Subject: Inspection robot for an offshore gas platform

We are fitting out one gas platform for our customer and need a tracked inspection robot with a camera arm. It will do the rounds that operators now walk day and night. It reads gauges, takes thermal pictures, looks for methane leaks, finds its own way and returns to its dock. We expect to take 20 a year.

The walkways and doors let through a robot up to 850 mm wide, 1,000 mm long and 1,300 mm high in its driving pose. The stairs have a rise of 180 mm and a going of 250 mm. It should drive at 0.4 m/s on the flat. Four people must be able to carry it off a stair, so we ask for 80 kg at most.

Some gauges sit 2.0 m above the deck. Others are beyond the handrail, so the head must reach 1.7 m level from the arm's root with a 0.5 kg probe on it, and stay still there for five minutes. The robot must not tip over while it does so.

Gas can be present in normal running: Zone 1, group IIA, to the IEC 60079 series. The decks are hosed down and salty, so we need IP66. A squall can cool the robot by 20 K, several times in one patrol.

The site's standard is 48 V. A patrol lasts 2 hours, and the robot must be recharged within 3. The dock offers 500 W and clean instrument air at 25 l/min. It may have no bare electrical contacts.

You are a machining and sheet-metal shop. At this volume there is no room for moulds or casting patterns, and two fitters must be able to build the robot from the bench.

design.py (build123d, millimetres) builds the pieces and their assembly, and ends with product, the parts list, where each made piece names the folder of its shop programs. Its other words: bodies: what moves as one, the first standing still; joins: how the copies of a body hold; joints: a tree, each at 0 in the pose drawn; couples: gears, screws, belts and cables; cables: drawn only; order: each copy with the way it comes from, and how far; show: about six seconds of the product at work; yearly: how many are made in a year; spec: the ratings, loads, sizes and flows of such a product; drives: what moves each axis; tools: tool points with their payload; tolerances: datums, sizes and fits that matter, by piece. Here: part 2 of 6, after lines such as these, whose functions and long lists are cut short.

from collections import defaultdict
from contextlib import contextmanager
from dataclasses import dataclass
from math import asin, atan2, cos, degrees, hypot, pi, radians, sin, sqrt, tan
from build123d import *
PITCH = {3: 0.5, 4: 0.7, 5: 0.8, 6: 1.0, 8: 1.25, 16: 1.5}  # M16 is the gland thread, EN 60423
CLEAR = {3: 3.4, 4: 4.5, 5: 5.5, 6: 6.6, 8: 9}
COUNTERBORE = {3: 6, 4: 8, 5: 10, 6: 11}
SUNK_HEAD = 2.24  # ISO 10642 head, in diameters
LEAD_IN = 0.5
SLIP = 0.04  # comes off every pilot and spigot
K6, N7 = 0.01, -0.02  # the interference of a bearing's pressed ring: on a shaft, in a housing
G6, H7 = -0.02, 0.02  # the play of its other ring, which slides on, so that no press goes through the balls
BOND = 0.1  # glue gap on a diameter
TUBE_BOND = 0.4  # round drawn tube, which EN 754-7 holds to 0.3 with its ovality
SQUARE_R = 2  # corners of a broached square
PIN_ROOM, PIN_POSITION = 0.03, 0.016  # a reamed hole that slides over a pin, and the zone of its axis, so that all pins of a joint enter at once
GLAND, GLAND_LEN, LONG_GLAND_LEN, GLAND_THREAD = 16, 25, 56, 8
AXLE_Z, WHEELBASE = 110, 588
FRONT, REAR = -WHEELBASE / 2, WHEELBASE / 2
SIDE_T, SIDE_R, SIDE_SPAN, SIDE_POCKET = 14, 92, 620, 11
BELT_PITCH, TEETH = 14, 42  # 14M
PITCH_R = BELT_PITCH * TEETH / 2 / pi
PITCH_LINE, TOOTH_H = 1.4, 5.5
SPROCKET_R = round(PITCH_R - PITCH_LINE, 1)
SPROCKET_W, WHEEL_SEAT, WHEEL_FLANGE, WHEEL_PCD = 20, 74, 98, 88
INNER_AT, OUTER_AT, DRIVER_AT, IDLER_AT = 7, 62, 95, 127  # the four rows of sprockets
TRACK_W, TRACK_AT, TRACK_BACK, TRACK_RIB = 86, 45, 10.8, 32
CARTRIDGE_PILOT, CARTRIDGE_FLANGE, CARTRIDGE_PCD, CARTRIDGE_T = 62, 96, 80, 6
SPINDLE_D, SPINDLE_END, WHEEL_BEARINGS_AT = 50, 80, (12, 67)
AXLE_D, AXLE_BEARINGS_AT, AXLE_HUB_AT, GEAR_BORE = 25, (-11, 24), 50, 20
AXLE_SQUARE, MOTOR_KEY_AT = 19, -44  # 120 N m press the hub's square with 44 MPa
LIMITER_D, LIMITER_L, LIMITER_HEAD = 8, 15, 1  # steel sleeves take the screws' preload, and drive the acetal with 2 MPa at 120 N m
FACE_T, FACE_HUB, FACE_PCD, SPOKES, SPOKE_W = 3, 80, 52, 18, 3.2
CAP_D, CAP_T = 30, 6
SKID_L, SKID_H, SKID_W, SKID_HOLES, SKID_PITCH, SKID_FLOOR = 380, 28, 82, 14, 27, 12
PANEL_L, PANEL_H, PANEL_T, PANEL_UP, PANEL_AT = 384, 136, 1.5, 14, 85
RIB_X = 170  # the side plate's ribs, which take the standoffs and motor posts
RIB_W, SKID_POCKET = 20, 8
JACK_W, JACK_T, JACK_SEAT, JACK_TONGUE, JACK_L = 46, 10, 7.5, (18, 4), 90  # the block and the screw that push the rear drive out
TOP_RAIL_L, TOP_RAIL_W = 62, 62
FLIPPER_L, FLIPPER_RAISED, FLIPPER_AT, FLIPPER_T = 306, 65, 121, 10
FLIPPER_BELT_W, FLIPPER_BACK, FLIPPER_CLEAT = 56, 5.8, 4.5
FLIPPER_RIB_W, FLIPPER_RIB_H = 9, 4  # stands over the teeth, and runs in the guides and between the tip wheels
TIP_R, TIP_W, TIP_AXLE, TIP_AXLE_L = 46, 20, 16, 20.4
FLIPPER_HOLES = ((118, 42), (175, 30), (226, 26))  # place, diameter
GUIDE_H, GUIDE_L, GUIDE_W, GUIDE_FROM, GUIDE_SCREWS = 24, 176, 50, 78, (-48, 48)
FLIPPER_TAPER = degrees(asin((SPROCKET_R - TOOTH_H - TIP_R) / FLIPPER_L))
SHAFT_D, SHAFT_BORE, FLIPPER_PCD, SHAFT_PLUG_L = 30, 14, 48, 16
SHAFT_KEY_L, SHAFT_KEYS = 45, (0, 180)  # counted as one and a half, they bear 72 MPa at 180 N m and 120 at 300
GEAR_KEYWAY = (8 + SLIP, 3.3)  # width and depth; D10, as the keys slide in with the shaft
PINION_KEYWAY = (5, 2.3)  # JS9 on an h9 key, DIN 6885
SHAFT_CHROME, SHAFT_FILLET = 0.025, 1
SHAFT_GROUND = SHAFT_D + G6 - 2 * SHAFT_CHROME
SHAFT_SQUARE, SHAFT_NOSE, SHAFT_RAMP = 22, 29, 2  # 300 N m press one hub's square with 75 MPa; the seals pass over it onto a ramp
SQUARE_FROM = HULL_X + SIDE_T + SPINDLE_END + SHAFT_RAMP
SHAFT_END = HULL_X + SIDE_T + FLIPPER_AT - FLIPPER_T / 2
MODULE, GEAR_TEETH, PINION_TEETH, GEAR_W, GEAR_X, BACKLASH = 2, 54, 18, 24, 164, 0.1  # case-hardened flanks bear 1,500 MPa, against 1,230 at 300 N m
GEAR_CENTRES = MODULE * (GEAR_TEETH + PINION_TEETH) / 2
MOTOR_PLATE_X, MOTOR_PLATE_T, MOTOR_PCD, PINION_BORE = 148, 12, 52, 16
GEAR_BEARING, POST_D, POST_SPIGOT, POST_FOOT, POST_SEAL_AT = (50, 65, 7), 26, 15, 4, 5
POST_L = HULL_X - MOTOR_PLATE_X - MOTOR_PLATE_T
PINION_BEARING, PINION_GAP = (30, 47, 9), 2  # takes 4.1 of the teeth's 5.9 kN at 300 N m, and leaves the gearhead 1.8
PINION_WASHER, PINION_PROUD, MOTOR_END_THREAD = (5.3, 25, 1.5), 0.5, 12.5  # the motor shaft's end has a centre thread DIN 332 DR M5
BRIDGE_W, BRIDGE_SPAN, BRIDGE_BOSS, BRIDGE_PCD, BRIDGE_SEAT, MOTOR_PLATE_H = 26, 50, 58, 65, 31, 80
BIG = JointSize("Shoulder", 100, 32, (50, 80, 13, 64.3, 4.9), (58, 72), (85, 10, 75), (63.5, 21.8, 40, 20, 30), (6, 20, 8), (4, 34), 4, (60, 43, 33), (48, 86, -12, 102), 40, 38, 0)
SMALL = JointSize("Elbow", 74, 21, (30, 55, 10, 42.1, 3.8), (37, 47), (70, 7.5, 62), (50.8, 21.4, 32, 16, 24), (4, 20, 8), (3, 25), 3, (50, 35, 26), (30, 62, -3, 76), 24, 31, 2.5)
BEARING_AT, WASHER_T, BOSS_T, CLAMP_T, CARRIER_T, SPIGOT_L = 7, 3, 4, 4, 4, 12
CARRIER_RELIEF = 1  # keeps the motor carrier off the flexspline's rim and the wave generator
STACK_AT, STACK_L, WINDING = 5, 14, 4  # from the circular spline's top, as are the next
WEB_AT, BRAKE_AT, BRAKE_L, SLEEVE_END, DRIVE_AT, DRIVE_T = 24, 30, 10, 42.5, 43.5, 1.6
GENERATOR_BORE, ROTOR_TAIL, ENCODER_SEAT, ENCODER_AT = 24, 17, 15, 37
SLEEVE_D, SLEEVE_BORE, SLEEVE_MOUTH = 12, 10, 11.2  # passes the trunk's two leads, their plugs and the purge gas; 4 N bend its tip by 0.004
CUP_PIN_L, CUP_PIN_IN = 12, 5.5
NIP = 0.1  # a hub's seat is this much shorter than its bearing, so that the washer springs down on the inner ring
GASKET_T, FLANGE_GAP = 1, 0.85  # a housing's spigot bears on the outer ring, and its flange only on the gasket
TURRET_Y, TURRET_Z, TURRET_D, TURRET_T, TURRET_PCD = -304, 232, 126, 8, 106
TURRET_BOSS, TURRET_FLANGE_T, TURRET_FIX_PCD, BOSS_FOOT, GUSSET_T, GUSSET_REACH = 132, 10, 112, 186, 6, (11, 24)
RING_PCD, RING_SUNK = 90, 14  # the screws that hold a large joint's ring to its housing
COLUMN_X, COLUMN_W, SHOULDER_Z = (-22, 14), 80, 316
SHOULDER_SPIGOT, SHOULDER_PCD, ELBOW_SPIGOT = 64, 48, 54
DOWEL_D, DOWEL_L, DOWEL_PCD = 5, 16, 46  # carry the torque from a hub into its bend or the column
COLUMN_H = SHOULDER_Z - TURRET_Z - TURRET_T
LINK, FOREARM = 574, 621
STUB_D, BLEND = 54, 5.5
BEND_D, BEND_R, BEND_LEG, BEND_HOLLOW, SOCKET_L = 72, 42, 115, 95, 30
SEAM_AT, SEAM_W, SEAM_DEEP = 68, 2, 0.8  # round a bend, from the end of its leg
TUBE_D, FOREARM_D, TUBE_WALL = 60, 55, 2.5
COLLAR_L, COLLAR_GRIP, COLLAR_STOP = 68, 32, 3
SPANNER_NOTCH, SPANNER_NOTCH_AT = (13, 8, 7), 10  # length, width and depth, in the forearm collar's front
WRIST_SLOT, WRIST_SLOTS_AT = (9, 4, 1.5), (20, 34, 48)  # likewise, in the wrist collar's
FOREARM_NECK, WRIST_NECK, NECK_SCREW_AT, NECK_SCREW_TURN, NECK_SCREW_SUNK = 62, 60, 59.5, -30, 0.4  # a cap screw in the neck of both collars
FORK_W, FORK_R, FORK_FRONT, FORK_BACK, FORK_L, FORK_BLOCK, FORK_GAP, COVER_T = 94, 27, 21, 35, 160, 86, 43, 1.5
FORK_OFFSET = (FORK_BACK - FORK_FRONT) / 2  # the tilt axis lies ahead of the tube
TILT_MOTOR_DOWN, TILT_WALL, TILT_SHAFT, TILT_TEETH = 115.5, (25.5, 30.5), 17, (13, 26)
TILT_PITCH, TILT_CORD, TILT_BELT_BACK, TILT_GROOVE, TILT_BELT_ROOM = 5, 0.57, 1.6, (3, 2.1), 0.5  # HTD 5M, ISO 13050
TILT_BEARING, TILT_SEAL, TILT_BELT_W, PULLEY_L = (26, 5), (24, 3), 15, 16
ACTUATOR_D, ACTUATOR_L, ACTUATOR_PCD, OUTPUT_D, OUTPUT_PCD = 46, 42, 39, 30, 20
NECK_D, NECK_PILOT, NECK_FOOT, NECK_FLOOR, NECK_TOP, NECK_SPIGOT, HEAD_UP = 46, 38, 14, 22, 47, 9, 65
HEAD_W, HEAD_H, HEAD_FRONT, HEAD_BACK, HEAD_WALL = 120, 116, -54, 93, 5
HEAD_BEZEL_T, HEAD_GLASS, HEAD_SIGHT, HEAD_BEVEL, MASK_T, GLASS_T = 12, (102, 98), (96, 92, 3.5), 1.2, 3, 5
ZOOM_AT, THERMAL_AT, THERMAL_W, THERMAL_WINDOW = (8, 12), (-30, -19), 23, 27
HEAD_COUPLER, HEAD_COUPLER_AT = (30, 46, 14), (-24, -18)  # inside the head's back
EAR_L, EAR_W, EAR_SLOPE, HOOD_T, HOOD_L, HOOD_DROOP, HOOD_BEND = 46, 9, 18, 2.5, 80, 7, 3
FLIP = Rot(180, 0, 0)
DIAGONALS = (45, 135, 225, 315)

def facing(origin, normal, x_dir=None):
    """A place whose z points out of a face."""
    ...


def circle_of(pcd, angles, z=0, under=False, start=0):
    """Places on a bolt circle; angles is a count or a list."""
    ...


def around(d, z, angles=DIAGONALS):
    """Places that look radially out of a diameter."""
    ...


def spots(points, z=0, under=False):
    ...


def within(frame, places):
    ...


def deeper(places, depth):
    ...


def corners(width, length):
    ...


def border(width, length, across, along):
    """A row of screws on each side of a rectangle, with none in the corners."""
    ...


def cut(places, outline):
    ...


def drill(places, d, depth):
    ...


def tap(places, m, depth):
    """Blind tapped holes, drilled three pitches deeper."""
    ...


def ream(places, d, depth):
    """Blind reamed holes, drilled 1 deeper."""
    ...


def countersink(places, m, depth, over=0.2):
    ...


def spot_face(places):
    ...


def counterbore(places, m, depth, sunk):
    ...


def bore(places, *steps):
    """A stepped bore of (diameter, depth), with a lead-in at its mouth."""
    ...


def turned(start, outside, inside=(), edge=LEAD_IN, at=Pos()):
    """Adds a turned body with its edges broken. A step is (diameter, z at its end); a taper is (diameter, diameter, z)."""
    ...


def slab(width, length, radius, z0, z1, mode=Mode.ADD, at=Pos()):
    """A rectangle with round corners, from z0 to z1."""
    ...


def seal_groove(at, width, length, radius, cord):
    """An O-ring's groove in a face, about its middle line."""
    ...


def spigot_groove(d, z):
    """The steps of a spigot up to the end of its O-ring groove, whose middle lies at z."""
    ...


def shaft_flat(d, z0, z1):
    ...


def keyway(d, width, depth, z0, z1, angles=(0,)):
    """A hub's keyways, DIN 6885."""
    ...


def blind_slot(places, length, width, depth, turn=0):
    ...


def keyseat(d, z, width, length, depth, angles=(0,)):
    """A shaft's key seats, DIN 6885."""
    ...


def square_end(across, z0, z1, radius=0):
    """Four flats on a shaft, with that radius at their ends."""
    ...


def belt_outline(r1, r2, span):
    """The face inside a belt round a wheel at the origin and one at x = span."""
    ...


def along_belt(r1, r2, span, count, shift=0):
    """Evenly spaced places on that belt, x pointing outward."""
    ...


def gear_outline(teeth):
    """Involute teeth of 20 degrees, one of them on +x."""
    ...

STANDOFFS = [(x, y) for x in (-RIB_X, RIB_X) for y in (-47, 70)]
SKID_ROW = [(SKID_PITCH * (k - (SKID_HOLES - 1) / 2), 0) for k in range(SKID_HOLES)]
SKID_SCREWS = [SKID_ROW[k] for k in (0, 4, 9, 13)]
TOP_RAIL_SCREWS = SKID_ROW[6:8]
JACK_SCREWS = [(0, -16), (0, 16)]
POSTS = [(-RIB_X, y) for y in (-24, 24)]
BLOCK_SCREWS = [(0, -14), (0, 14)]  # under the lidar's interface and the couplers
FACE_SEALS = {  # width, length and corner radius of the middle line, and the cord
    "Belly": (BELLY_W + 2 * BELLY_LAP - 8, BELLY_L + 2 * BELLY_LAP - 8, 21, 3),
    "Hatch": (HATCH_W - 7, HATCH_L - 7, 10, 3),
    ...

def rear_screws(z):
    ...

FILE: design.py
def wheel_hub(end, inside):
    """Two flanges, with a seat for a sprocket beyond each."""
    first = INNER_AT + SPROCKET_W
    turned(INNER_AT, [(WHEEL_SEAT - SLIP, first), (WHEEL_FLANGE, first + 10), (WHEEL_SEAT, OUTER_AT - 10), (WHEEL_FLANGE, OUTER_AT), (WHEEL_SEAT - SLIP, end)], inside)
    drill(circle_of(WHEEL_PCD, 6, first, under=True) + circle_of(WHEEL_PCD, 6, OUTER_AT), 5, 10)


def make_rear_hub():
    end = OUTER_AT + SPROCKET_W
    with BuildPart() as hub:
        wheel_hub(end, [(65, AXLE_HUB_AT), (AXLE_SQUARE + 1, end)])
        slab(AXLE_SQUARE, AXLE_SQUARE, SQUARE_R, AXLE_HUB_AT, end, Mode.SUBTRACT)
        tap(circle_of(FACE_PCD, 6, end, start=30), 5, 11)
        drill(circle_of(FACE_PCD - 2, 6, end), 13, end - AXLE_HUB_AT)
        drill(rear_screws(OUTER_AT), CLEAR[5], OUTER_AT)  # a key reaches the rear drive's screws through hub and sprockets
    return hub.part


def make_front_hub():
    end = DRIVER_AT + SPROCKET_W
    with BuildPart() as hub:
        wheel_hub(end, [(65 + N7, WHEEL_BEARINGS_AT[0] + 7), (61, WHEEL_BEARINGS_AT[1]), (65 + N7, WHEEL_BEARINGS_AT[1] + 8), (66, end)])
    return hub.part


def make_wheel_spacer():
    length = DRIVER_AT - OUTER_AT - SPROCKET_W
    with BuildPart() as spacer:
        turned(0, [(WHEEL_FLANGE, length)], [(WHEEL_SEAT, length)])
        drill(circle_of(WHEEL_PCD, 6, length), CLEAR[5], length)
    return spacer.part


def sprocket(hub_r, spoke):
    """A toothed rim on six spokes."""
    with BuildSketch(mode=Mode.PRIVATE) as windows:
        Circle(SPROCKET_R - 11)
        Circle(hub_r, mode=Mode.SUBTRACT)
        with PolarLocations(0, 3):
            Rectangle(2 * SPROCKET_R, spoke, mode=Mode.SUBTRACT)
        fillet(windows.vertices(), 7)
    with BuildSketch(mode=Mode.PRIVATE) as outline:
        Circle(SPROCKET_R)
        with PolarLocations(SPROCKET_R - 0.9, TEETH):
            Circle(5.2, mode=Mode.SUBTRACT)
        add(windows.sketch, mode=Mode.SUBTRACT)
    extrude(outline.sketch, SPROCKET_W)


def make_sprocket():
    with BuildPart() as wheel:
        sprocket(52, 10)
        bore([Pos(0, 0, SPROCKET_W), FLIP], (WHEEL_SEAT + 0.1, SPROCKET_W))
        for d, depth in ((LIMITER_D, SPROCKET_W), (COUNTERBORE[5], SPROCKET_W - LIMITER_L + LIMITER_HEAD)):
            drill(circle_of(WHEEL_PCD, 6, SPROCKET_W), d, depth)
        drill(rear_screws(SPROCKET_W), CLEAR[5], SPROCKET_W)
    return wheel.part


def make_idler_sprocket():
    with BuildPart() as wheel:
        sprocket(35, 5)
        bore([Pos(0, 0, SPROCKET_W), FLIP], (37 + N7, 7), (34, SPROCKET_W - 7))
        tap(circle_of(FACE_PCD, 6, SPROCKET_W, start=30), 5, 11)
    return wheel.part


def wheel_face(rings, sweep):
    """A hub and rims joined by curved spokes."""
    with BuildSketch(mode=Mode.PRIVATE) as spoke:
        rim = Vector(rings[0] - SPOKE_W / 2 - 0.3, 0).rotate(Axis.Z, sweep)
        SlotArc(Edge.make_tangent_arc((FACE_HUB / 2 - 2, 0), (1, 0), rim), SPOKE_W)
    with BuildPart() as face:
        with BuildSketch() as outline:
            for r in rings:
                Circle(r)
                Circle(r - SPOKE_W, mode=Mode.SUBTRACT)
            Circle(FACE_HUB / 2)
            with PolarLocations(0, SPOKES):
                add(spoke.sketch)
            fillet([v for wire in outline.face().inner_wires() for v in wire.vertices() if abs(v.Y) > 1e-6], 1)
            Circle(CAP_D / 2 + 1, mode=Mode.SUBTRACT)
        extrude(amount=FACE_T)
        drill(circle_of(FACE_PCD, 6, FACE_T, start=30), CLEAR[5], FACE_T)
    return face.part


def make_rear_wheel_face():
    return wheel_face([80], 16)


def make_flipper_wheel_face():
    return wheel_face([85, 73], 16)


def make_hub_cap():
    with BuildPart() as cap:
        turned(0, [(CAP_D, CAP_T - 3), (CAP_D, CAP_D - 6, CAP_T)], [(CLEAR[8], CAP_T - 4.46), (CLEAR[8], 8 * SUNK_HEAD, CAP_T)], 0.3)
    return cap.part


def belt_rail(length, width, holes, fixings):
    with BuildPart() as rail:
        slab(length, SKID_H, 10, 0, width)
        for hole in holes:
            drill(spots([hole], width), 22, width - SKID_FLOOR if hole in fixings else width)
        drill(spots(fixings, SKID_FLOOR), CLEAR[6], SKID_FLOOR)
    return rail.part


def make_skid_rail():
    return belt_rail(SKID_L + 8, SKID_W, SKID_ROW, SKID_SCREWS)


def make_top_rail():
    """Keeps the upper run off the side panel when it is the slack one."""
    return belt_rail(TOP_RAIL_L, TOP_RAIL_W, TOP_RAIL_SCREWS, TOP_RAIL_SCREWS)


def make_tension_block():
    """Its tongue lies in a notch of the side plate's rib, so that the jack screw meets the rim of the axle housing's flange."""
    with BuildPart() as block:
        slab(RIB_W, JACK_W, 2, 0, JACK_T)
        slab(RIB_W, JACK_TONGUE[0], 0, -JACK_TONGUE[1], 0)
        counterbore(spots(JACK_SCREWS, JACK_T), 6, JACK_T, JACK_T - JACK_SEAT)
        drill([facing((RIB_W / 2, 0, CARTRIDGE_T / 2), (1, 0, 0))], 6, RIB_W)
    return block.part


def make_side_panel():
    with BuildPart() as panel:
        slab(PANEL_L, PANEL_H, 3, 0, PANEL_T, at=Pos(0, PANEL_UP))
        drill(spots(STANDOFFS, PANEL_T), CLEAR[5], PANEL_T)
    return panel.part


def cleated_belt(r2, span, width, back, cleat, rib, teeth, cleats, shift=0, proud=0):
    """Teeth and a guide rib inside, cross cleats outside; r2 is the far wheel's radius at the roots of the teeth."""
    pitch_line = (PITCH_R, r2 + PITCH_R - SPROCKET_R, span)
    outside, roots, tips = (belt_outline(SPROCKET_R + out, r2 + out, span) for out in (back, 0, -TOOTH_H - proud))
    foot = SPROCKET_R + back - PITCH_R
    with BuildPart() as belt:
        with BuildSketch():
            add(outside)
            add(roots, mode=Mode.SUBTRACT)
            with Locations(*[place * Pos(-2, 0) for place in along_belt(*pitch_line, teeth, shift)]):
                Circle(4.7)
            with Locations(*along_belt(*pitch_line, cleats)):
                Polygon((foot - 1, -7), (foot + cleat, -4), (foot + cleat, 4), (foot - 1, 7), align=None)
        extrude(amount=width / 2, both=True)
        with BuildSketch():
            add(outside)
            add(tips, mode=Mode.SUBTRACT)
        extrude(amount=rib / 2, both=True)
    return belt.part


def make_main_belt():
    teeth = TEETH + 2 * WHEELBASE // BELT_PITCH
    return cleated_belt(SPROCKET_R, WHEELBASE, TRACK_W, TRACK_BACK, AXLE_Z - SPROCKET_R - TRACK_BACK, TRACK_RIB, teeth, teeth // 3)


# ================================================================ flippers
GUIDE_PLACES = [Rot(0, 0, way * (90 - FLIPPER_TAPER) - 90) * Pos(way * (GUIDE_FROM + GUIDE_L / 2), SPROCKET_R - TOOTH_H - GUIDE_H) for way in (1, -1)]
GUIDE_HOLES = [facing((x, GUIDE_H, 0), (0, 1, 0)) for x in GUIDE_SCREWS]
GEAR_HUB, GEAR_HUB_L, GEAR_RECESS, GEAR_WEB, GEAR_FILLET, GUIDE_SUNK = 50, 14, (53, 91), 10, 1, 9
GEAR_SHOULDER = MOTOR_PLATE_X + MOTOR_PLATE_T - GEAR_X
GEAR_JOURNAL = GEAR_SHOULDER - GEAR_BEARING[2]
SHAFT_KEY_AT = GEAR_X + (GEAR_JOURNAL + GEAR_W + GEAR_HUB_L) / 2
PINION_L = GEAR_W + PINION_GAP + PINION_BEARING[2]
PINION_SEAT = GEAR_X - MOTOR_PLATE_X
MOTOR_SHAFT_END = PINION_SEAT + PINION_L - PINION_PROUD
BRIDGE_LEG = GEAR_W + PINION_GAP - GEAR_SHOULDER
BRIDGE_H = BRIDGE_LEG + PINION_BEARING[2] + 2
BRIDGE_SCREWS, BRIDGE_DOWELS = circle_of(BRIDGE_PCD, (100, 280)), circle_of(BRIDGE_PCD, (78, 258))


def make_flipper_belt():
    in_mesh = radians((180 - FLIPPER_RAISED) % (360 / TEETH)) * PITCH_R
    return cleated_belt(TIP_R + TOOTH_H, FLIPPER_L, FLIPPER_BELT_W, FLIPPER_BACK, FLIPPER_CLEAT, FLIPPER_RIB_W, 77, 26, in_mesh, FLIPPER_RIB_H)


def make_flipper_plate():
    outline = belt_outline(SPROCKET_R - TOOTH_H - GUIDE_H, TIP_R - GUIDE_H, FLIPPER_L)
    with BuildPart() as plate:
        with BuildSketch():
            add(outline)
            for x, d in FLIPPER_HOLES:
                with Locations((x, 0)):
                    Circle(d / 2, mode=Mode.SUBTRACT)
            with Locations((FLIPPER_L, 0)):
                SlotCenterToCenter(12, CLEAR[8], mode=Mode.SUBTRACT)  # the tip axle slides to tension the belt
        extrude(amount=FLIPPER_T / 2, both=True)
        bore([Pos(0, 0, FLIPPER_T / 2)], (20, FLIPPER_T))
        drill(circle_of(90, (114, 158, 202, 246), FLIPPER_T / 2), 22, FLIPPER_T)  # behind the wheel
        countersink(circle_of(FLIPPER_PCD, 6, FLIPPER_T / 2, start=30), 6, FLIPPER_T)
        tap([guide * hole for guide in GUIDE_PLACES for hole in deeper(GUIDE_HOLES, GUIDE_H)], 4, 9)
    return plate.part


def make_belt_guide():
    """A sole under the belt, with a channel for its rib, on a ribbed spine."""
    sole, top = 4, facing((0, GUIDE_H, 0), (0, 1, 0), (1, 0, 0))
    with BuildPart() as guide:
        slab(GUIDE_L, GUIDE_H, 0, -FLIPPER_T / 2, FLIPPER_T / 2, at=Pos(0, GUIDE_H / 2))
        slab(GUIDE_L, GUIDE_W, 6, -sole, 0, at=top)
        slab(GUIDE_L, FLIPPER_RIB_W + 7, 0, -sole - FLIPPER_RIB_H, 0, at=top)
        with BuildSketch(*[Plane.YZ.offset(32 * k) for k in range(-2, 3)]):
            Polygon((0, -FLIPPER_T / 2), (GUIDE_H - sole, 1 - GUIDE_W / 2), (GUIDE_H - sole, GUIDE_W / 2 - 1), (0, FLIPPER_T / 2), align=None)
        extrude(amount=1.5, both=True)
        slab(GUIDE_L, FLIPPER_RIB_W + 1.5, 0, -FLIPPER_RIB_H - 0.5, 0, Mode.SUBTRACT, top)
        counterbore(GUIDE_HOLES, 4, GUIDE_H, GUIDE_SUNK)
    return guide.part


def make_tip_wheel():
    with BuildPart() as wheel:
        turned(0, [(2 * TIP_R, TIP_W)], [(TIP_AXLE, TIP_W - 2), (2 * TIP_R - 10, TIP_W)])
        drill(circle_of(54, 6, TIP_W - 2), 22, TIP_W)
    return wheel.part


def make_tip_axle():
    with BuildPart() as axle:
        turned(0, [(TIP_AXLE - 0.1, TIP_W - 1.3), (22, TIP_AXLE_L)], [(8.2, TIP_AXLE_L)], 0.3)
    return axle.part


def make_flipper_shaft():
    """A hardened and ground tube with a square at each end. The seals run on its hard chrome, which is not drawn."""
    d, land = SHAFT_GROUND, SQUARE_FROM - SHAFT_RAMP
    with BuildPart() as shaft:
        turned(-SHAFT_END, [(SHAFT_NOSE, -SQUARE_FROM), (SHAFT_NOSE, d, -land), (d, land), (d, SHAFT_NOSE, SQUARE_FROM), (SHAFT_NOSE, SHAFT_END)], [(SHAFT_BORE, SHAFT_END)], 0)
        square_end(SHAFT_SQUARE, SQUARE_FROM, SHAFT_END + 2, SHAFT_FILLET)
        square_end(SHAFT_SQUARE, -SHAFT_END - 2, -SQUARE_FROM, SHAFT_FILLET)
        keyseat(SHAFT_D, SHAFT_KEY_AT, 8, SHAFT_KEY_L, 4, SHAFT_KEYS)
        tap([Pos(0, 0, SHAFT_END), Pos(0, 0, -SHAFT_END) * FLIP], GLAND, SHAFT_PLUG_L + 3)
    return shaft.part


def make_flipper_hub():
    """The plate butts on the shaft's end, so that the nose leaves the bearing 0.2 of end play; it is faced to suit the welded hull."""
    end = FLIPPER_AT - FLIPPER_T / 2
    with BuildPart() as hub:
        turned(SPINDLE_END + 0.2, [(34, SPINDLE_END + 2), (62, end)], [(SHAFT_D + 0.2, SPINDLE_END + SHAFT_RAMP + 1), (SHAFT_SQUARE + 1, end)])
        slab(SHAFT_SQUARE, SHAFT_SQUARE, SQUARE_R, SPINDLE_END, end, Mode.SUBTRACT)
        tap(circle_of(FLIPPER_PCD, 6, end, start=30), 6, 12)
    return hub.part


def make_idler_stub():
    face, end = FLIPPER_AT + FLIPPER_T / 2, IDLER_AT + SPROCKET_W
    with BuildPart() as stub:
        turned(face - 9, [(20 - SLIP, face), (28.5, IDLER_AT), (25 + G6, end)], [(CLEAR[8], end)])
    return stub.part


def make_flipper_gear():
    """Its journal runs in the motor plate, which keeps it in mesh and in line while the shaft is pushed through."""
    outline = gear_outline(GEAR_TEETH)
    with BuildPart() as gear:
        extrude(outline, GEAR_W)
        turned(GEAR_W - 1, [(GEAR_HUB, GEAR_W + GEAR_HUB_L)])
        turned(GEAR_JOURNAL, [(GEAR_BEARING[0] + K6, GEAR_SHOULDER), (GEAR_BEARING[0] + 3, 1)])
        bore([Pos(0, 0, GEAR_JOURNAL) * FLIP, Pos(0, 0, GEAR_W + GEAR_HUB_L)], (SHAFT_D + SLIP, GEAR_W + GEAR_HUB_L))
        keyway(SHAFT_D, *GEAR_KEYWAY, GEAR_JOURNAL, GEAR_W + GEAR_HUB_L, SHAFT_KEYS)
        with BuildSketch(Plane.XY.offset(GEAR_WEB)):
            Circle(GEAR_RECESS[1] / 2)
            Circle(GEAR_RECESS[0] / 2, mode=Mode.SUBTRACT)
        extrude(amount=GEAR_W, mode=Mode.SUBTRACT)
        fillet(gear.edges(Select.LAST).group_by(Axis.Z)[0], GEAR_FILLET)
        drill(circle_of(sum(GEAR_RECESS) / 2, 10, GEAR_WEB), 15, GEAR_WEB)
        drill(around(GEAR_HUB, GEAR_W + GEAR_HUB_L / 2, [-45]), 6, 11)
    return gear.part


def make_flipper_pinion():
    outline = gear_outline(PINION_TEETH)
    with BuildPart() as pinion:
        extrude(outline, GEAR_W)
        turned(GEAR_W - 1, [(PINION_BEARING[0] + G6, PINION_L)])
        bore([FLIP, Pos(0, 0, PINION_L)], (PINION_BORE, PINION_L))
        keyway(PINION_BORE, *PINION_KEYWAY, 0, PINION_L)
    return pinion.part


def make_pinion_bridge():
    """Stands over the pinion on two dowelled legs, and carries its outer bearing."""
    _, seat, width = PINION_BEARING
    with BuildPart() as bridge:
        with BuildSketch() as outline:
            Circle(BRIDGE_BOSS / 2)
            RectangleRounded(BRIDGE_W, MOTOR_PLATE_H, 3)
            fillet([v for v in outline.vertices() if 1 < abs(v.Y) < BRIDGE_BOSS / 2], 7)
        extrude(amount=BRIDGE_H)
        with BuildSketch():
            Rectangle(2 * BRIDGE_BOSS, MOTOR_PLATE_H)
            Rectangle(BRIDGE_W, MOTOR_PLATE_H, mode=Mode.SUBTRACT)
            Rectangle(BRIDGE_W, BRIDGE_SPAN)
        extrude(amount=BRIDGE_LEG, mode=Mode.SUBTRACT)
        bore([Pos(0, 0, BRIDGE_LEG) * FLIP], (seat + N7, width), (seat - 4, BRIDGE_H - BRIDGE_LEG))
        counterbore(deeper(BRIDGE_SCREWS, -BRIDGE_H), 6, BRIDGE_H, BRIDGE_H - BRIDGE_SEAT)
        ream([at * FLIP for at in BRIDGE_DOWELS], DOWEL_D + 0.03, DOWEL_L / 2 + 1)
    return bridge.part


def make_motor_plate():
    """Holds the flipper motor and the pinion's bridge at their distance from the shaft."""
    reach, motor = -RIB_X - FRONT + POST_D / 2 + 1, Pos(GEAR_CENTRES, 0, MOTOR_PLATE_T)
    with BuildPart() as plate:
        with BuildSketch() as outline:
            Rectangle(reach, MOTOR_PLATE_H, align=(Align.MIN, Align.CENTER))
            fillet(outline.vertices().group_by(Axis.X)[-1], 10)
            Circle(MOTOR_PLATE_H / 2)
        extrude(amount=MOTOR_PLATE_T)
        bore([Pos(0, 0, MOTOR_PLATE_T)], (GEAR_BEARING[1] + N7, GEAR_BEARING[2]), (GEAR_BEARING[1] - 3, MOTOR_PLATE_T))
        bore([Pos(GEAR_CENTRES, 0) * FLIP], (38, MOTOR_PLATE_T))
        countersink(within(motor, circle_of(MOTOR_PCD, DIAGONALS)), 5, MOTOR_PLATE_T)
        drill(within(motor, BRIDGE_SCREWS), 6, MOTOR_PLATE_T)
        ream(within(motor, BRIDGE_DOWELS), DOWEL_D - 0.02, DOWEL_L / 2)
        bore(within(Pos(-FRONT, 0), spots(POSTS, MOTOR_PLATE_T)), (POST_SPIGOT, POST_FOOT + 0.5))
        countersink(within(Pos(-FRONT, 0), spots(POSTS, under=True)), 8, MOTOR_PLATE_T)
    return plate.part


def make_motor_post():
    """Its spigots take the 1.2 kN of the flippers' reaction; clamped at 12 kN its ends lift at 50 N m, against 31."""
    end = POST_L + SIDE_T - 1
    with BuildPart() as post:
        turned(-POST_FOOT, [(POST_SPIGOT - SLIP, 0), (POST_D, POST_L), *spigot_groove(POST_SPIGOT, POST_L + POST_SEAL_AT), (POST_SPIGOT - SLIP, end)])
        tap([Pos(0, 0, end), Pos(0, 0, -POST_FOOT) * FLIP], 8, 25)
    return post.part


# ================================================================ joint drives; j is BIG or SMALL
COLUMN_SCREWS = (0, 50, 130, 180, 230, 310)
BEND_SCREWS = (-120, -72, -24, 24, 72, 120)
MOUNT_SCREWS = (75, 105, 255, 285)
MOUNT_PCD = 70
DOWELS = circle_of(DOWEL_PCD, (90, 270), -SPIGOT_L)
SHOULDER_DOWELS = circle_of(DOWEL_PCD, (0, 180), -SPIGOT_L)
TURRET_DOWELS = deeper(DOWELS, TURRET_T - SPIGOT_L)
TURRET_SEAL_AT, ROUND_SEAL_AT, HUB_SEAL_AT = 20, 3, -2.2


def case_screws(j, z):
    return circle_of(j.spline[2], 12, z, start=15)


def ring_screws(z):
    return circle_of(RING_PCD, 16, z, under=True)


def cup_screws(j, z):
    return circle_of(j.cup[4], j.cup_screws[2], z)


def cup_pins(j, z):
    return circle_of(j.cup_pins[1], 4, z, start=180 / j.cup_screws[2])


def brake_screws(j, z):
    return circle_of(j.motor[0] - 10, 3, z, start=30)


def output_hub(j, start, mount, mouth, dowels):
    """The output: seal land, bearing seat, and a pilot for washer and flexspline."""
    nose, face, (m, length, _) = j.boss + BOSS_T + 1.5, j.washer - NIP, j.cup_screws
    turned(start, [*mount, (j.seal[0], BEARING_AT), (j.bearing[0], face), (j.cup[3] - SLIP, nose)], [(mouth, 0), (SLEEVE_D, nose)])
    tap(cup_screws(j, face), m, length - WASHER_T - BOSS_T - CLAMP_T + 2 * PITCH[m])
    ream(cup_pins(j, face), j.cup_pins[0] - 0.02, CUP_PIN_IN - NIP)
    ream([place * FLIP for place in dowels], DOWEL_D - 0.02, DOWEL_L / 2)


def sealed_spigot(d):
    return [*spigot_groove(d, HUB_SEAL_AT), (d - SLIP, 0)]


def make_turret_hub():
    with BuildPart() as hub:
        output_hub(BIG, -TURRET_T, [(TURRET_D, 0)], 32, TURRET_DOWELS)
        drill(circle_of(TURRET_PCD, COLUMN_SCREWS, -TURRET_T, under=True), 5, TURRET_T)
        drill(circle_of(TURRET_FIX_PCD, 6, -TURRET_T, under=True, start=30), COUNTERBORE[6], TURRET_T)  # for the screws underneath
    return hub.part


def make_shoulder_hub():
    with BuildPart() as hub:
        output_hub(BIG, -SPIGOT_L, sealed_spigot(SHOULDER_SPIGOT), 32, SHOULDER_DOWELS)
        tap(circle_of(SHOULDER_PCD, 8, -SPIGOT_L, under=True, start=22.5), 6, 10)
    return hub.part


def make_elbow_hub():
    with BuildPart() as hub:
        output_hub(SMALL, -SPIGOT_L, sealed_spigot(ELBOW_SPIGOT), 26, DOWELS)
        tap(around(ELBOW_SPIGOT, -SPIGOT_L / 2, BEND_SCREWS), 4, 8.5)
    return hub.part

def bearing_ring(j, outside):
    """A shield lip, the seal's seat and the seat of the crossed rollers."""
    turned(0.5, outside, [(j.seal[0] + 2, 2), (j.seal[1] + N7, BEARING_AT), (j.bearing[1], j.ring - FLANGE_GAP)])
    if j is BIG:
        counterbore(ring_screws(0), 3, j.ring, RING_SUNK)
    else:
        tap(case_screws(j, j.ring - FLANGE_GAP), j.screw, 9)


def housing_holes(j):
    """A large housing is tapped from both sides; a small one is clamped between spline and ring."""
    if j is BIG:
        tap(case_screws(j, j.seat), j.screw, 8)
        tap(ring_screws(j.ring), 3, 8)
    else:
        drill(case_screws(j, j.seat), CLEAR[j.screw], j.seat - j.ring)


def make_turret_ring():
    with BuildPart() as ring:
        bearing_ring(BIG, [(TURRET_BOSS, TURRET_FLANGE_T + 0.5), *spigot_groove(BIG.barrel, TURRET_SEAL_AT), (BIG.barrel - SLIP, BIG.ring - FLANGE_GAP)])
        counterbore(circle_of(TURRET_FIX_PCD, 6, 0.5, under=True, start=30), 6, TURRET_FLANGE_T, 6)
    return ring.part


def make_shoulder_ring():
    with BuildPart() as ring:
        bearing_ring(BIG, [(COLUMN_W + 4, BIG.barrel, 10), (BIG.barrel, BIG.ring - FLANGE_GAP)])
    return ring.part


def make_elbow_ring():
    with BuildPart() as ring:
        bearing_ring(SMALL, [(SMALL.barrel, SMALL.ring - FLANGE_GAP)])
    return ring.part


def make_turret_housing():
    j = BIG
    with BuildPart() as housing:
        turned(j.washer, [(j.bearing[1] - SLIP, j.ring), (j.barrel - 2, j.top + CARRIER_T)], [(j.seal[1], j.boss), (j.cup_room, j.seat), (j.spline[0], j.top + CARRIER_T)])
        housing_holes(j)
    return housing.part


def joint_housing(j):
    """A barrel with the link's ball-ended stub blended into its side."""
    offset, along, ball, end = j.stub
    stub_axis = facing((0, offset, along), (1, 0, 0), (0, 1, 0))
    with BuildPart() as housing:
        turned(j.washer, [(j.bearing[1] - SLIP, j.ring), (j.barrel, j.end)], at=Rot(0, 0, -90))
        with BuildSketch(Plane((0, offset, along))):
            with BuildLine():
                nose = CenterArc((ball, 0), STUB_D / 2, 90, 90)
                Polyline(nose @ 1, (end, 0), (end, STUB_D / 2 - LEAD_IN), (end - LEAD_IN, STUB_D / 2), nose @ 0)
            make_face()
        revolve(axis=Axis((0, offset, along), (1, 0, 0)))
        fillet(housing.edges().filter_by(GeomType.BSPLINE), BLEND)
        bore([Pos(0, 0, j.end)], (j.spline[0], j.end - j.seat), (j.cup_room, j.end - j.boss - j.haunch))
        if j.haunch:
            cut([Pos(0, 0, j.boss + j.haunch)], [(j.cup_room / 2, 0), (j.seal[1] / 2, (j.seal[1] - j.cup_room) / 2)])
        bore([Pos(0, 0, j.washer) * FLIP], (j.seal[1], WASHER_T))
        housing_holes(j)
        bore([stub_axis * Pos(0, 0, end)], (40, COLLAR_GRIP), (j.way, end - 4))
        drill(within(stub_axis, around(STUB_D, end - 13)), 4, 8)
    return housing.part


def make_shoulder_housing():
    return joint_housing(BIG)


def make_elbow_housing():
    return joint_housing(SMALL)


FOLD_PORT_SUNK = 3
FOLD_PORT = facing((20, SMALL.stub[0] + STUB_D / 2 - FOLD_PORT_SUNK, SMALL.stub[1]), (0, 1, 0), (1, 0, 0))


def make_fold_housing():
    """An elbow housing with an entry for the gas detector's cable."""
    with BuildPart() as housing:
        add(joint_housing(SMALL))
        spot_face([FOLD_PORT])
        drill([FOLD_PORT], GLAND, 18)
    return housing.part


def joint_cap(j):
    """z = 0 lies on the housing's end; the spigot has an O-ring groove."""
    d = j.spline[0]
    with BuildPart() as cap:
        turned(-5, [(d - 0.1, -3.5), (d - 2.4, -1.5), (d - 0.1, 0), (j.barrel, 1.5), (j.barrel, j.barrel - 3, 3)], [(d - 6, 0), (0, 3)], 0.2)
        countersink(brake_screws(j, 3), 3, 3)
    return cap.part


def joint_gasket(j):
    with BuildPart() as gasket:
        turned(0, [(j.barrel - 1, GASKET_T)], [(j.bearing[1] + 0.4, GASKET_T)], 0)
        drill(ring_screws(0) if j is BIG else case_screws(j, GASKET_T), CLEAR[3], GASKET_T)
    return gasket.part


def bearing_washer(j):
    with BuildPart() as washer:
        turned(j.washer, [(j.seal[0], j.boss)], [(j.cup[3], j.boss)], 0.3)
        drill(cup_screws(j, j.boss), CLEAR[j.cup_screws[0]], WASHER_T)
        drill(cup_pins(j, j.boss), j.cup_pins[0] + PIN_ROOM, WASHER_T)
    return washer.part


def cup_clamp(j):
    """Clamps the flexspline's boss, and its nose stops the rotor's front bearing, which sits on the cable sleeve."""
    z = j.boss + BOSS_T
    with BuildPart() as clamp:
        turned(z, [(j.cup[2], z + CLAMP_T), (SLEEVE_D + 3, j.seat)], [(j.cup[3], z + 2), (SLEEVE_D + 0.2, j.seat)], 0.3)
        drill(cup_screws(j, z + CLAMP_T), CLEAR[j.cup_screws[0]], CLAMP_T)
    return clamp.part


def rotor_shaft(j):
    magnets, end = j.top + STACK_AT - 2, j.top + BRAKE_AT + BRAKE_L
    with BuildPart() as shaft:
        turned(j.seat, [(GENERATOR_BORE - SLIP, j.top), (j.motor[2] + 3, magnets), (j.motor[2] - SLIP, magnets + STACK_L + 4), (ROTOR_TAIL + 2.5, j.top + WEB_AT),
                        (ROTOR_TAIL + K6, j.top + ENCODER_AT), (ENCODER_SEAT - SLIP, end)], [(18 + N7, j.seat + 4), (16, j.top + 17), (16, SLEEVE_D + 1, j.top + 18.5), (SLEEVE_D + 1, end)], 0.3)
        shaft_flat(GENERATOR_BORE, j.seat, j.top)
        shaft_flat(ROTOR_TAIL, j.top + BRAKE_AT, j.top + ENCODER_AT)
    return shaft.part


def motor_carrier(j):
    stator = j.motor[0]
    with BuildPart() as carrier:
        turned(j.top, [(j.spline[0] - SLIP, j.top + CARRIER_T), (stator + 5, j.top + BRAKE_AT)],
               [(j.cup_room, j.top + CARRIER_RELIEF), (stator + SLIP, j.top + STACK_AT + STACK_L), (stator - 2, j.top + WEB_AT), (26 + H7, j.top + WEB_AT + 5), (24, j.top + BRAKE_AT)], 0.3)
        drill(case_screws(j, j.top + CARRIER_T), CLEAR[j.screw], CARRIER_T)
        drill(brake_screws(j, j.top + BRAKE_AT), 3, BRAKE_AT - WEB_AT)
        drill([Pos(-j.lead, 0, j.top + BRAKE_AT)], 4.5, BRAKE_AT - WEB_AT)  # for the phase leads
    return carrier.part


def cable_sleeve(j):
    """Turns with the output; both mouths are flared and polished for the trunk."""
    end, flare = j.top + SLEEVE_END, (SLEEVE_MOUTH - SLEEVE_BORE) / 2
    with BuildPart() as sleeve:
        turned(0, [(SLEEVE_D - SLIP, end)], [(SLEEVE_MOUTH, SLEEVE_BORE, flare), (SLEEVE_BORE, end - flare), (SLEEVE_BORE, SLEEVE_MOUTH, end)], 0)
    return sleeve.part


def make_shoulder_cap():
    return joint_cap(BIG)


def make_shoulder_gasket():
    return joint_gasket(BIG)


def make_shoulder_bearing_washer():
    return bearing_washer(BIG)


def make_shoulder_cup_clamp():
    return cup_clamp(BIG)


def make_shoulder_rotor_shaft():
    return rotor_shaft(BIG)


def make_shoulder_motor_carrier():
    return motor_carrier(BIG)


def make_shoulder_cable_sleeve():
    return cable_sleeve(BIG)


def make_elbow_cap():
    return joint_cap(SMALL)


def make_elbow_gasket():
    return joint_gasket(SMALL)


def make_elbow_bearing_washer():
    return bearing_washer(SMALL)


def make_elbow_cup_clamp():
    return cup_clamp(SMALL)


def make_elbow_rotor_shaft():
    return rotor_shaft(SMALL)


def make_elbow_motor_carrier():
    return motor_carrier(SMALL)


def make_elbow_cable_sleeve():
    return cable_sleeve(SMALL)


# ================================================================ links
COLUMN_FACE = facing((COLUMN_X[0], 0, COLUMN_H), (-1, 0, 0), (0, -1, 0))
TUBE_SCREWS_IN, HEAD_PORT_IN = 12, 11  # from the end of a tube, and of the fork's stub
TUBE_1_FROM, TUBE_2_FROM = BIG.stub[3] + COLLAR_STOP, SMALL.stub[3] + COLLAR_STOP
TUBE_END = LINK - BEND_LEG + SOCKET_L
FORK_END = FORK_L + COLLAR_GRIP + 1
FOREARM_TUBE_END = FOREARM - FORK_END - COLLAR_STOP
LINK_COLLAR_D, FOREARM_COLLAR_D, WRIST_COLLAR_D = 68, 75, 70
CABLE_BOSS_D, CABLE_BOSS_L = 24, 10
ROUND_PORT = around(TUBE_D + 8, TUBE_END - 48, [125])[0]
HEAD_PORT_R = WRIST_COLLAR_D / 2 - 2.2
HEAD_PORT = around(2 * HEAD_PORT_R, COLLAR_GRIP - HEAD_PORT_IN, [270])[0]
FOREARM_NECK_SCREW = around(FOREARM_NECK - 2 * NECK_SCREW_SUNK, NECK_SCREW_AT, [NECK_SCREW_TURN])[0]
WRIST_NECK_SCREW = around(WRIST_NECK - 2 * NECK_SCREW_SUNK, NECK_SCREW_AT, [90])[0]
FOREARM_SCREWS = [Pos(0, 0, SMALL.stub[3] - COLLAR_GRIP) * FOREARM_NECK_SCREW, Pos(0, 0, FOREARM - FORK_END + COLLAR_GRIP) * FLIP * WRIST_NECK_SCREW]
COLUMN_DOWELS = within(facing((COLUMN_X[1], 0, COLUMN_H), (1, 0, 0), (0, 1, 0)), SHOULDER_DOWELS) + within(Pos(0, 0, -TURRET_T) * FLIP, TURRET_DOWELS)


def make_column():
    left, right = COLUMN_X
    with BuildPart() as column:
        with BuildSketch(Plane.YZ.offset(left)) as upright:
            with Locations((0, COLUMN_H)):
                Circle(COLUMN_W / 2)
            Rectangle(COLUMN_W, COLUMN_H, align=(Align.CENTER, Align.MIN))
            Rectangle(COLUMN_W + 24, TURRET_T, align=(Align.CENTER, Align.MIN))
            fillet(upright.vertices().group_by(Axis.Y)[1].sort_by(Axis.X)[1:3], 9)
        extrude(amount=right - left)
        turned(-3, [(32 - SLIP, 0), (TURRET_D, TURRET_T)], edge=0)
        counterbore(circle_of(TURRET_PCD, COLUMN_SCREWS, TURRET_T), 5, TURRET_T, 5)
        bore([facing((right, 0, COLUMN_H), (1, 0, 0))], (SHOULDER_SPIGOT, SPIGOT_L), (34, right - left))
        counterbore(within(COLUMN_FACE, circle_of(SHOULDER_PCD, 8, start=22.5)), 6, right - left, 7)
        tap(within(COLUMN_FACE, circle_of(MOUNT_PCD, MOUNT_SCREWS)), 4, 9)
        drill([Pos(-2, 0, -3) * FLIP], 22, 30)  # cable way
        drill([Pos(-7, 0, 27) * FLIP], SLEEVE_BORE, COLUMN_H - 27)
        ream(COLUMN_DOWELS, DOWEL_D + PIN_ROOM, DOWEL_L / 2 + 1)
    return column.part


def make_bend():
    """The far end of links 1 and 2: its mouth at z = 0 takes the next joint's hub, its leg along -x the tube."""
    leg_end = facing((-BEND_LEG, 0, -BEND_R), (-1, 0, 0), (0, 0, 1))
    with BuildPart() as bend:
        with BuildSketch():
            Circle(BEND_D / 2)
        revolve(axis=Axis((-BEND_R, 0, 0), (0, 1, 0)), revolution_arc=90)
        turned(BEND_R - BEND_LEG, [(BEND_D, -SEAM_AT - SEAM_W), (BEND_D - 2 * SEAM_DEEP, -SEAM_AT), (BEND_D, -SOCKET_L - 6), (BEND_D, BEND_D - 2, -SOCKET_L), (BEND_D - 2, 0)], edge=0, at=leg_end)
        bore([Pos()], (ELBOW_SPIGOT, SPIGOT_L), (38, BEND_R - 2))
        bore([leg_end], (TUBE_D + TUBE_BOND, SOCKET_L), (56, BEND_HOLLOW), (42, BEND_LEG - 4))
        ream(DOWELS, DOWEL_D + PIN_ROOM, DOWEL_L / 2 + 1)
        countersink(around(BEND_D, -SPIGOT_L / 2, BEND_SCREWS), 4, 10, over=2.5)
        countersink(within(leg_end, around(BEND_D - 2, TUBE_SCREWS_IN - SOCKET_L)), 4, 6)
    return bend.part


def collar(tube, outside):
    """Joins a stub to a tube, each bonded and screwed."""
    with BuildPart() as sleeve:
        turned(0, outside, [(STUB_D + BOND, COLLAR_GRIP), (48, COLLAR_GRIP + COLLAR_STOP), (tube + TUBE_BOND, COLLAR_L)], 0.8)
        for z in (COLLAR_GRIP - 13, COLLAR_GRIP + COLLAR_STOP + TUBE_SCREWS_IN):
            countersink(around(max(outside)[0], z), 4, 12)
    return sleeve.part


def make_link_collar():
    return collar(TUBE_D, [(62, 10), (LINK_COLLAR_D, COLLAR_L)])


def make_forearm_collar():
    with BuildPart() as sleeve:
        add(collar(FOREARM_D, [(64, 4), (60, 10), (FOREARM_COLLAR_D, 54), (FOREARM_NECK, COLLAR_L - 3), (68, COLLAR_L)]))
        blind_slot(around(FOREARM_COLLAR_D, SPANNER_NOTCH_AT, [270]), *SPANNER_NOTCH, turn=90)
        counterbore(deeper([FOREARM_NECK_SCREW], -NECK_SCREW_SUNK), 4, 6, NECK_SCREW_SUNK)
    return sleeve.part


def make_wrist_collar():
    with BuildPart() as sleeve:
        add(collar(FOREARM_D, [(62, 10), (WRIST_COLLAR_D, 54), (WRIST_NECK, COLLAR_L - 3), (64, COLLAR_L)]))
        for z in WRIST_SLOTS_AT:
            blind_slot(around(WRIST_COLLAR_D, z, [90]), *WRIST_SLOT, turn=90)
        counterbore(deeper([WRIST_NECK_SCREW], -NECK_SCREW_SUNK), 4, 6, NECK_SCREW_SUNK)
        spot_face([HEAD_PORT])
        drill([HEAD_PORT], GLAND, 12)
    return sleeve.part


def make_cable_boss():
    with BuildPart() as boss:
        turned(-CABLE_BOSS_L, [(CABLE_BOSS_D - BOND, 0)])
        drill([Pos()], GLAND, CABLE_BOSS_L)
    return boss.part


def tube(d, start, end, ports=()):
    with BuildPart() as pipe:
        turned(start, [(d, end)], [(d - 2 * TUBE_WALL, end)], 0)
        drill(around(d, start + TUBE_SCREWS_IN) + around(d, end - TUBE_SCREWS_IN), 4, 4)
        if ports:
            drill(ports, CABLE_BOSS_D, 12)
    return pipe.part


def make_lower_tube():
    return tube(TUBE_D, TUBE_1_FROM, TUBE_END)


def make_middle_tube():
    return tube(TUBE_D, TUBE_2_FROM, TUBE_END, [ROUND_PORT])


def make_forearm_tube():
    with BuildPart() as pipe:
        add(tube(FOREARM_D, TUBE_2_FROM, FOREARM_TUBE_END))
        drill(FOREARM_SCREWS, 4, 8)
    return pipe.part


# ================================================================ wrist; the origin lies on the tilt axis, which is x
ACROSS = facing((0, 0, 0), (1, 0, 0), (0, 1, 0))  # z along the tilt axis, y up the link
COVER_SCREWS = [(2, -34), (8 - FORK_FRONT, 8 - FORK_L), (FORK_BACK - 8, 8 - FORK_L)]
TILT_SPAN, TOWARD_MOTOR = hypot(FORK_OFFSET, TILT_MOTOR_DOWN), Rot(0, 0, degrees(atan2(-TILT_MOTOR_DOWN, FORK_OFFSET)))
FORK_STUB = Pos(0, FORK_OFFSET, -FORK_END)
NECK_SCREWS = [(-8, 0), (8, 0)]


def pulley_r(teeth):
    return round(TILT_PITCH * teeth / 2 / pi - TILT_CORD, 1)


def tilt_run(out):
    """The face inside a line that far outside the two pulleys."""
    return belt_outline(pulley_r(TILT_TEETH[1]) + out, pulley_r(TILT_TEETH[0]) + out, TILT_SPAN)


def fork_outline():
    with BuildSketch(mode=Mode.PRIVATE) as outline:
        with BuildLine():
            crown = CenterArc((0, 0), FORK_R, 0, 270 - degrees(asin(FORK_FRONT / FORK_R)))
            step = Vector(FORK_R, FORK_BACK - FORK_R - FORK_BLOCK)
            Polyline(crown @ 1, (-FORK_FRONT, -FORK_L), (FORK_BACK, -FORK_L), (FORK_BACK, -FORK_BLOCK), step, crown @ 0)
        make_face()
        fillet([outline.vertices().sort_by_distance(corner)[0] for corner in (step, crown @ 1)], 9)
    return outline.sketch


def make_fork():
    outline, side, belt_floor = fork_outline(), FORK_W / 2, TILT_WALL[1]
    front = facing((0, 0, 0), (0, -1, 0), (1, 0, 0))
    motor, run = ACROSS * Pos(FORK_OFFSET, -TILT_MOTOR_DOWN), TOWARD_MOTOR * tilt_run(TILT_BELT_BACK + TILT_BELT_ROOM)
    with BuildPart() as fork:
        extrude(ACROSS * outline, side, both=True)
        turned(0, [(STUB_D - SLIP, FORK_END - FORK_L + 1)], at=FORK_STUB)
        slab(FORK_GAP, 2 * FORK_R + 10, 4.5, -FORK_BACK, FORK_BACK, Mode.SUBTRACT, front)
        slab(52, 58, 4.5, FORK_FRONT - 7, FORK_BACK, Mode.SUBTRACT, front * Pos(0, -55))
        for x in (-20, 20):
            slab(11, 44, 4.5, -FORK_BACK, FORK_BACK, Mode.SUBTRACT, front * Pos(x, -60))
        with BuildSketch(Plane(ACROSS).offset(belt_floor), Plane(ACROSS).offset(-side)):  # the belt's pocket and its twin
            add(run)
            with Locations((FORK_OFFSET, -TILT_MOTOR_DOWN)):
                Circle(ACTUATOR_D / 2 + 1.5)
            with Locations(COVER_SCREWS[0]):
                Circle(5, mode=Mode.SUBTRACT)
        extrude(amount=side - belt_floor, mode=Mode.SUBTRACT)
        bore([ACROSS * turn * Pos(0, 0, belt_floor) for turn in (Pos(), FLIP)], (TILT_BEARING[0] + N7, TILT_BEARING[1]), (TILT_SEAL[0] + N7, 10))
        drill([motor * Pos(0, 0, -belt_floor) * FLIP], ACTUATOR_D + 1, belt_floor + TILT_WALL[0])
        drill([motor * Pos(0, 0, belt_floor)], OUTPUT_D + 1, belt_floor)
        for d, depth in ((4.2, belt_floor - TILT_WALL[0]), (6.5, 2)):  # wide, so that the actuator slides 0.4 each way to tension the belt
            drill(within(motor, circle_of(ACTUATOR_PCD, DIAGONALS, belt_floor)), d, depth)
        tap(within(ACROSS, spots(COVER_SCREWS, side) + spots(COVER_SCREWS, -side, under=True)), 3, 8)
        bore([FORK_STUB * FLIP], (40, FORK_END - TILT_MOTOR_DOWN - 8))
        drill(within(FORK_STUB, around(STUB_D, 13)), 4, 9)
        drill(within(FORK_STUB, around(STUB_D, HEAD_PORT_IN, [90])), GLAND + 1, 10)
    return fork.part


def make_cheek_cover():
    outline = fork_outline()
    with BuildPart() as cover:
        extrude(outline, COVER_T)
        drill(spots(COVER_SCREWS, COVER_T), CLEAR[3], COVER_T)
    return cover.part


def make_tilt_shaft():
    with BuildPart() as shaft:
        turned(-TILT_WALL[1] - 3, [(TILT_SHAFT + 2.8, -TILT_WALL[1]), (TILT_SHAFT + G6, FORK_W / 2 - 1)], edge=0.3)
        drill([facing((0, TILT_SHAFT / 2, x), (0, 1, 0)) for x, _ in NECK_SCREWS], 5, TILT_SHAFT)
        shaft_flat(TILT_SHAFT, TILT_WALL[1], FORK_W / 2)
    return shaft.part


def make_tilt_barrel():
    half = FORK_GAP / 2 - 0.5
    with BuildPart() as barrel:
        turned(-half, [(2 * FORK_R, half)], [(TILT_SHAFT + 0.03, half)])
        drill([facing((0, FORK_R, 0), (0, 1, 0))], NECK_PILOT, FORK_R - NECK_FOOT)
        drill([facing((0, NECK_FOOT, x), (0, 1, 0)) for x, _ in NECK_SCREWS], CLEAR[5], NECK_FOOT)
    return barrel.part


def make_neck():
    top = NECK_TOP + NECK_SPIGOT
    with BuildPart() as neck:
        turned(NECK_FOOT, [(NECK_PILOT - SLIP, FORK_R + 0.5), (NECK_D, NECK_TOP), (NECK_PILOT - SLIP, top - 0.5)], [(0, NECK_FLOOR), (28, top - 0.5)])
        drill(spots(NECK_SCREWS, NECK_FLOOR), CLEAR[5], NECK_FLOOR - NECK_FOOT)
        drill(around(NECK_PILOT, NECK_TOP + NECK_SPIGOT / 2), 3, 6)
    return neck.part


def make_neck_flange():
    web = NECK_TOP + NECK_SPIGOT
    with BuildPart() as flange:
        turned(NECK_TOP, [(NECK_D + 4, HEAD_UP - 1)], [(NECK_PILOT, web), (9, HEAD_UP - 2), (OUTPUT_D, HEAD_UP - 1)], 0.3)
        countersink(around(NECK_D + 4, NECK_TOP + NECK_SPIGOT / 2), 3, 7)
        drill(circle_of(OUTPUT_PCD, 4, web, under=True), CLEAR[3], HEAD_UP - web)
    return flange.part


# ================================================================ head; the origin lies on the pan axis, under its floor
HEAD_FACE = facing((0, HEAD_FRONT, HEAD_H / 2), (0, -1, 0), (1, 0, 0))
HEAD_REAR = facing((0, HEAD_BACK, HEAD_H / 2), (0, 1, 0), (-1, 0, 0))
HEAD_SCREWS = border(HEAD_W - 9, HEAD_H - 9, 5, 5)
HEAD_BACK_SCREWS = corners(HEAD_W - 9, HEAD_H - 9)
HEAD_GLAND_AT, HEAD_VENT_AT = (24, -30), (-24, 30)
HEAD_COUPLER_SCREWS = within(Pos(*HEAD_COUPLER_AT), spots(BLOCK_SCREWS, HEAD_WALL))
HEAD_TEST_PORT = facing((-HEAD_W / 2, 14, 54), (-1, 0, 0))  # for the gauge of the leak test; a screw closes it
PROBE_SEAT, PROBE_SCREWS = facing((HEAD_W / 2, HEAD_FRONT + 20, HEAD_H / 2), (1, 0, 0), (0, 1, 0)), corners(12, 40)  # where the wall is 10 thick
EAR_TOP = Pos(0, HEAD_FRONT + EAR_L, HEAD_H) * Rot(-EAR_SLOPE, 0, 0)  # the ears' slope, rising along -y
HOOD_SCREWS = [(x * (HEAD_W - EAR_W) / 2, y) for x in (-1, 1) for y in (-26, -42)]
ZOOM_SCREWS = [(ZOOM_AT[0] + x, ZOOM_AT[1] + y) for x, y in corners(37, 37)[1:3]]


def make_head_box():
    length = HEAD_BACK - HEAD_FRONT
    with BuildPart() as box:
        slab(HEAD_W, HEAD_H, 0, -length, 0, at=HEAD_FACE)
        with BuildSketch(Plane.YZ.offset(-HEAD_W / 2), Plane.YZ.offset(HEAD_W / 2 - EAR_W)):
            Polygon((HEAD_FRONT, HEAD_H), (HEAD_FRONT + EAR_L, HEAD_H), (HEAD_FRONT, HEAD_H + EAR_L * tan(radians(EAR_SLOPE))), align=None)
        extrude(amount=EAR_W)
        slab(HEAD_GLASS[0] - 2, HEAD_GLASS[1] - 2, 11, -length, 0, Mode.SUBTRACT, HEAD_FACE)
        slab(HEAD_W - 2 * HEAD_WALL, HEAD_H - 2 * HEAD_WALL, 13, -HEAD_BACK - ACTUATOR_D / 2 - 1, 0, Mode.SUBTRACT, HEAD_REAR)
        tap(within(HEAD_FACE, spots(HEAD_SCREWS)) + within(HEAD_REAR, spots(HEAD_BACK_SCREWS)), 3, 7)
        seal_groove(HEAD_FACE, *FACE_SEALS["Head front"])
        seal_groove(HEAD_REAR, *FACE_SEALS["Head back"])
        tap(within(EAR_TOP, spots(HOOD_SCREWS)), 3, 5)
        drill([FLIP], OUTPUT_D + 0.5, HEAD_WALL)
        drill([HEAD_TEST_PORT], 3, HEAD_WALL)
        tap(within(PROBE_SEAT, spots(PROBE_SCREWS)), 3, 6.5)
        countersink(circle_of(ACTUATOR_PCD, DIAGONALS, under=True), 3, HEAD_WALL)
    return box.part
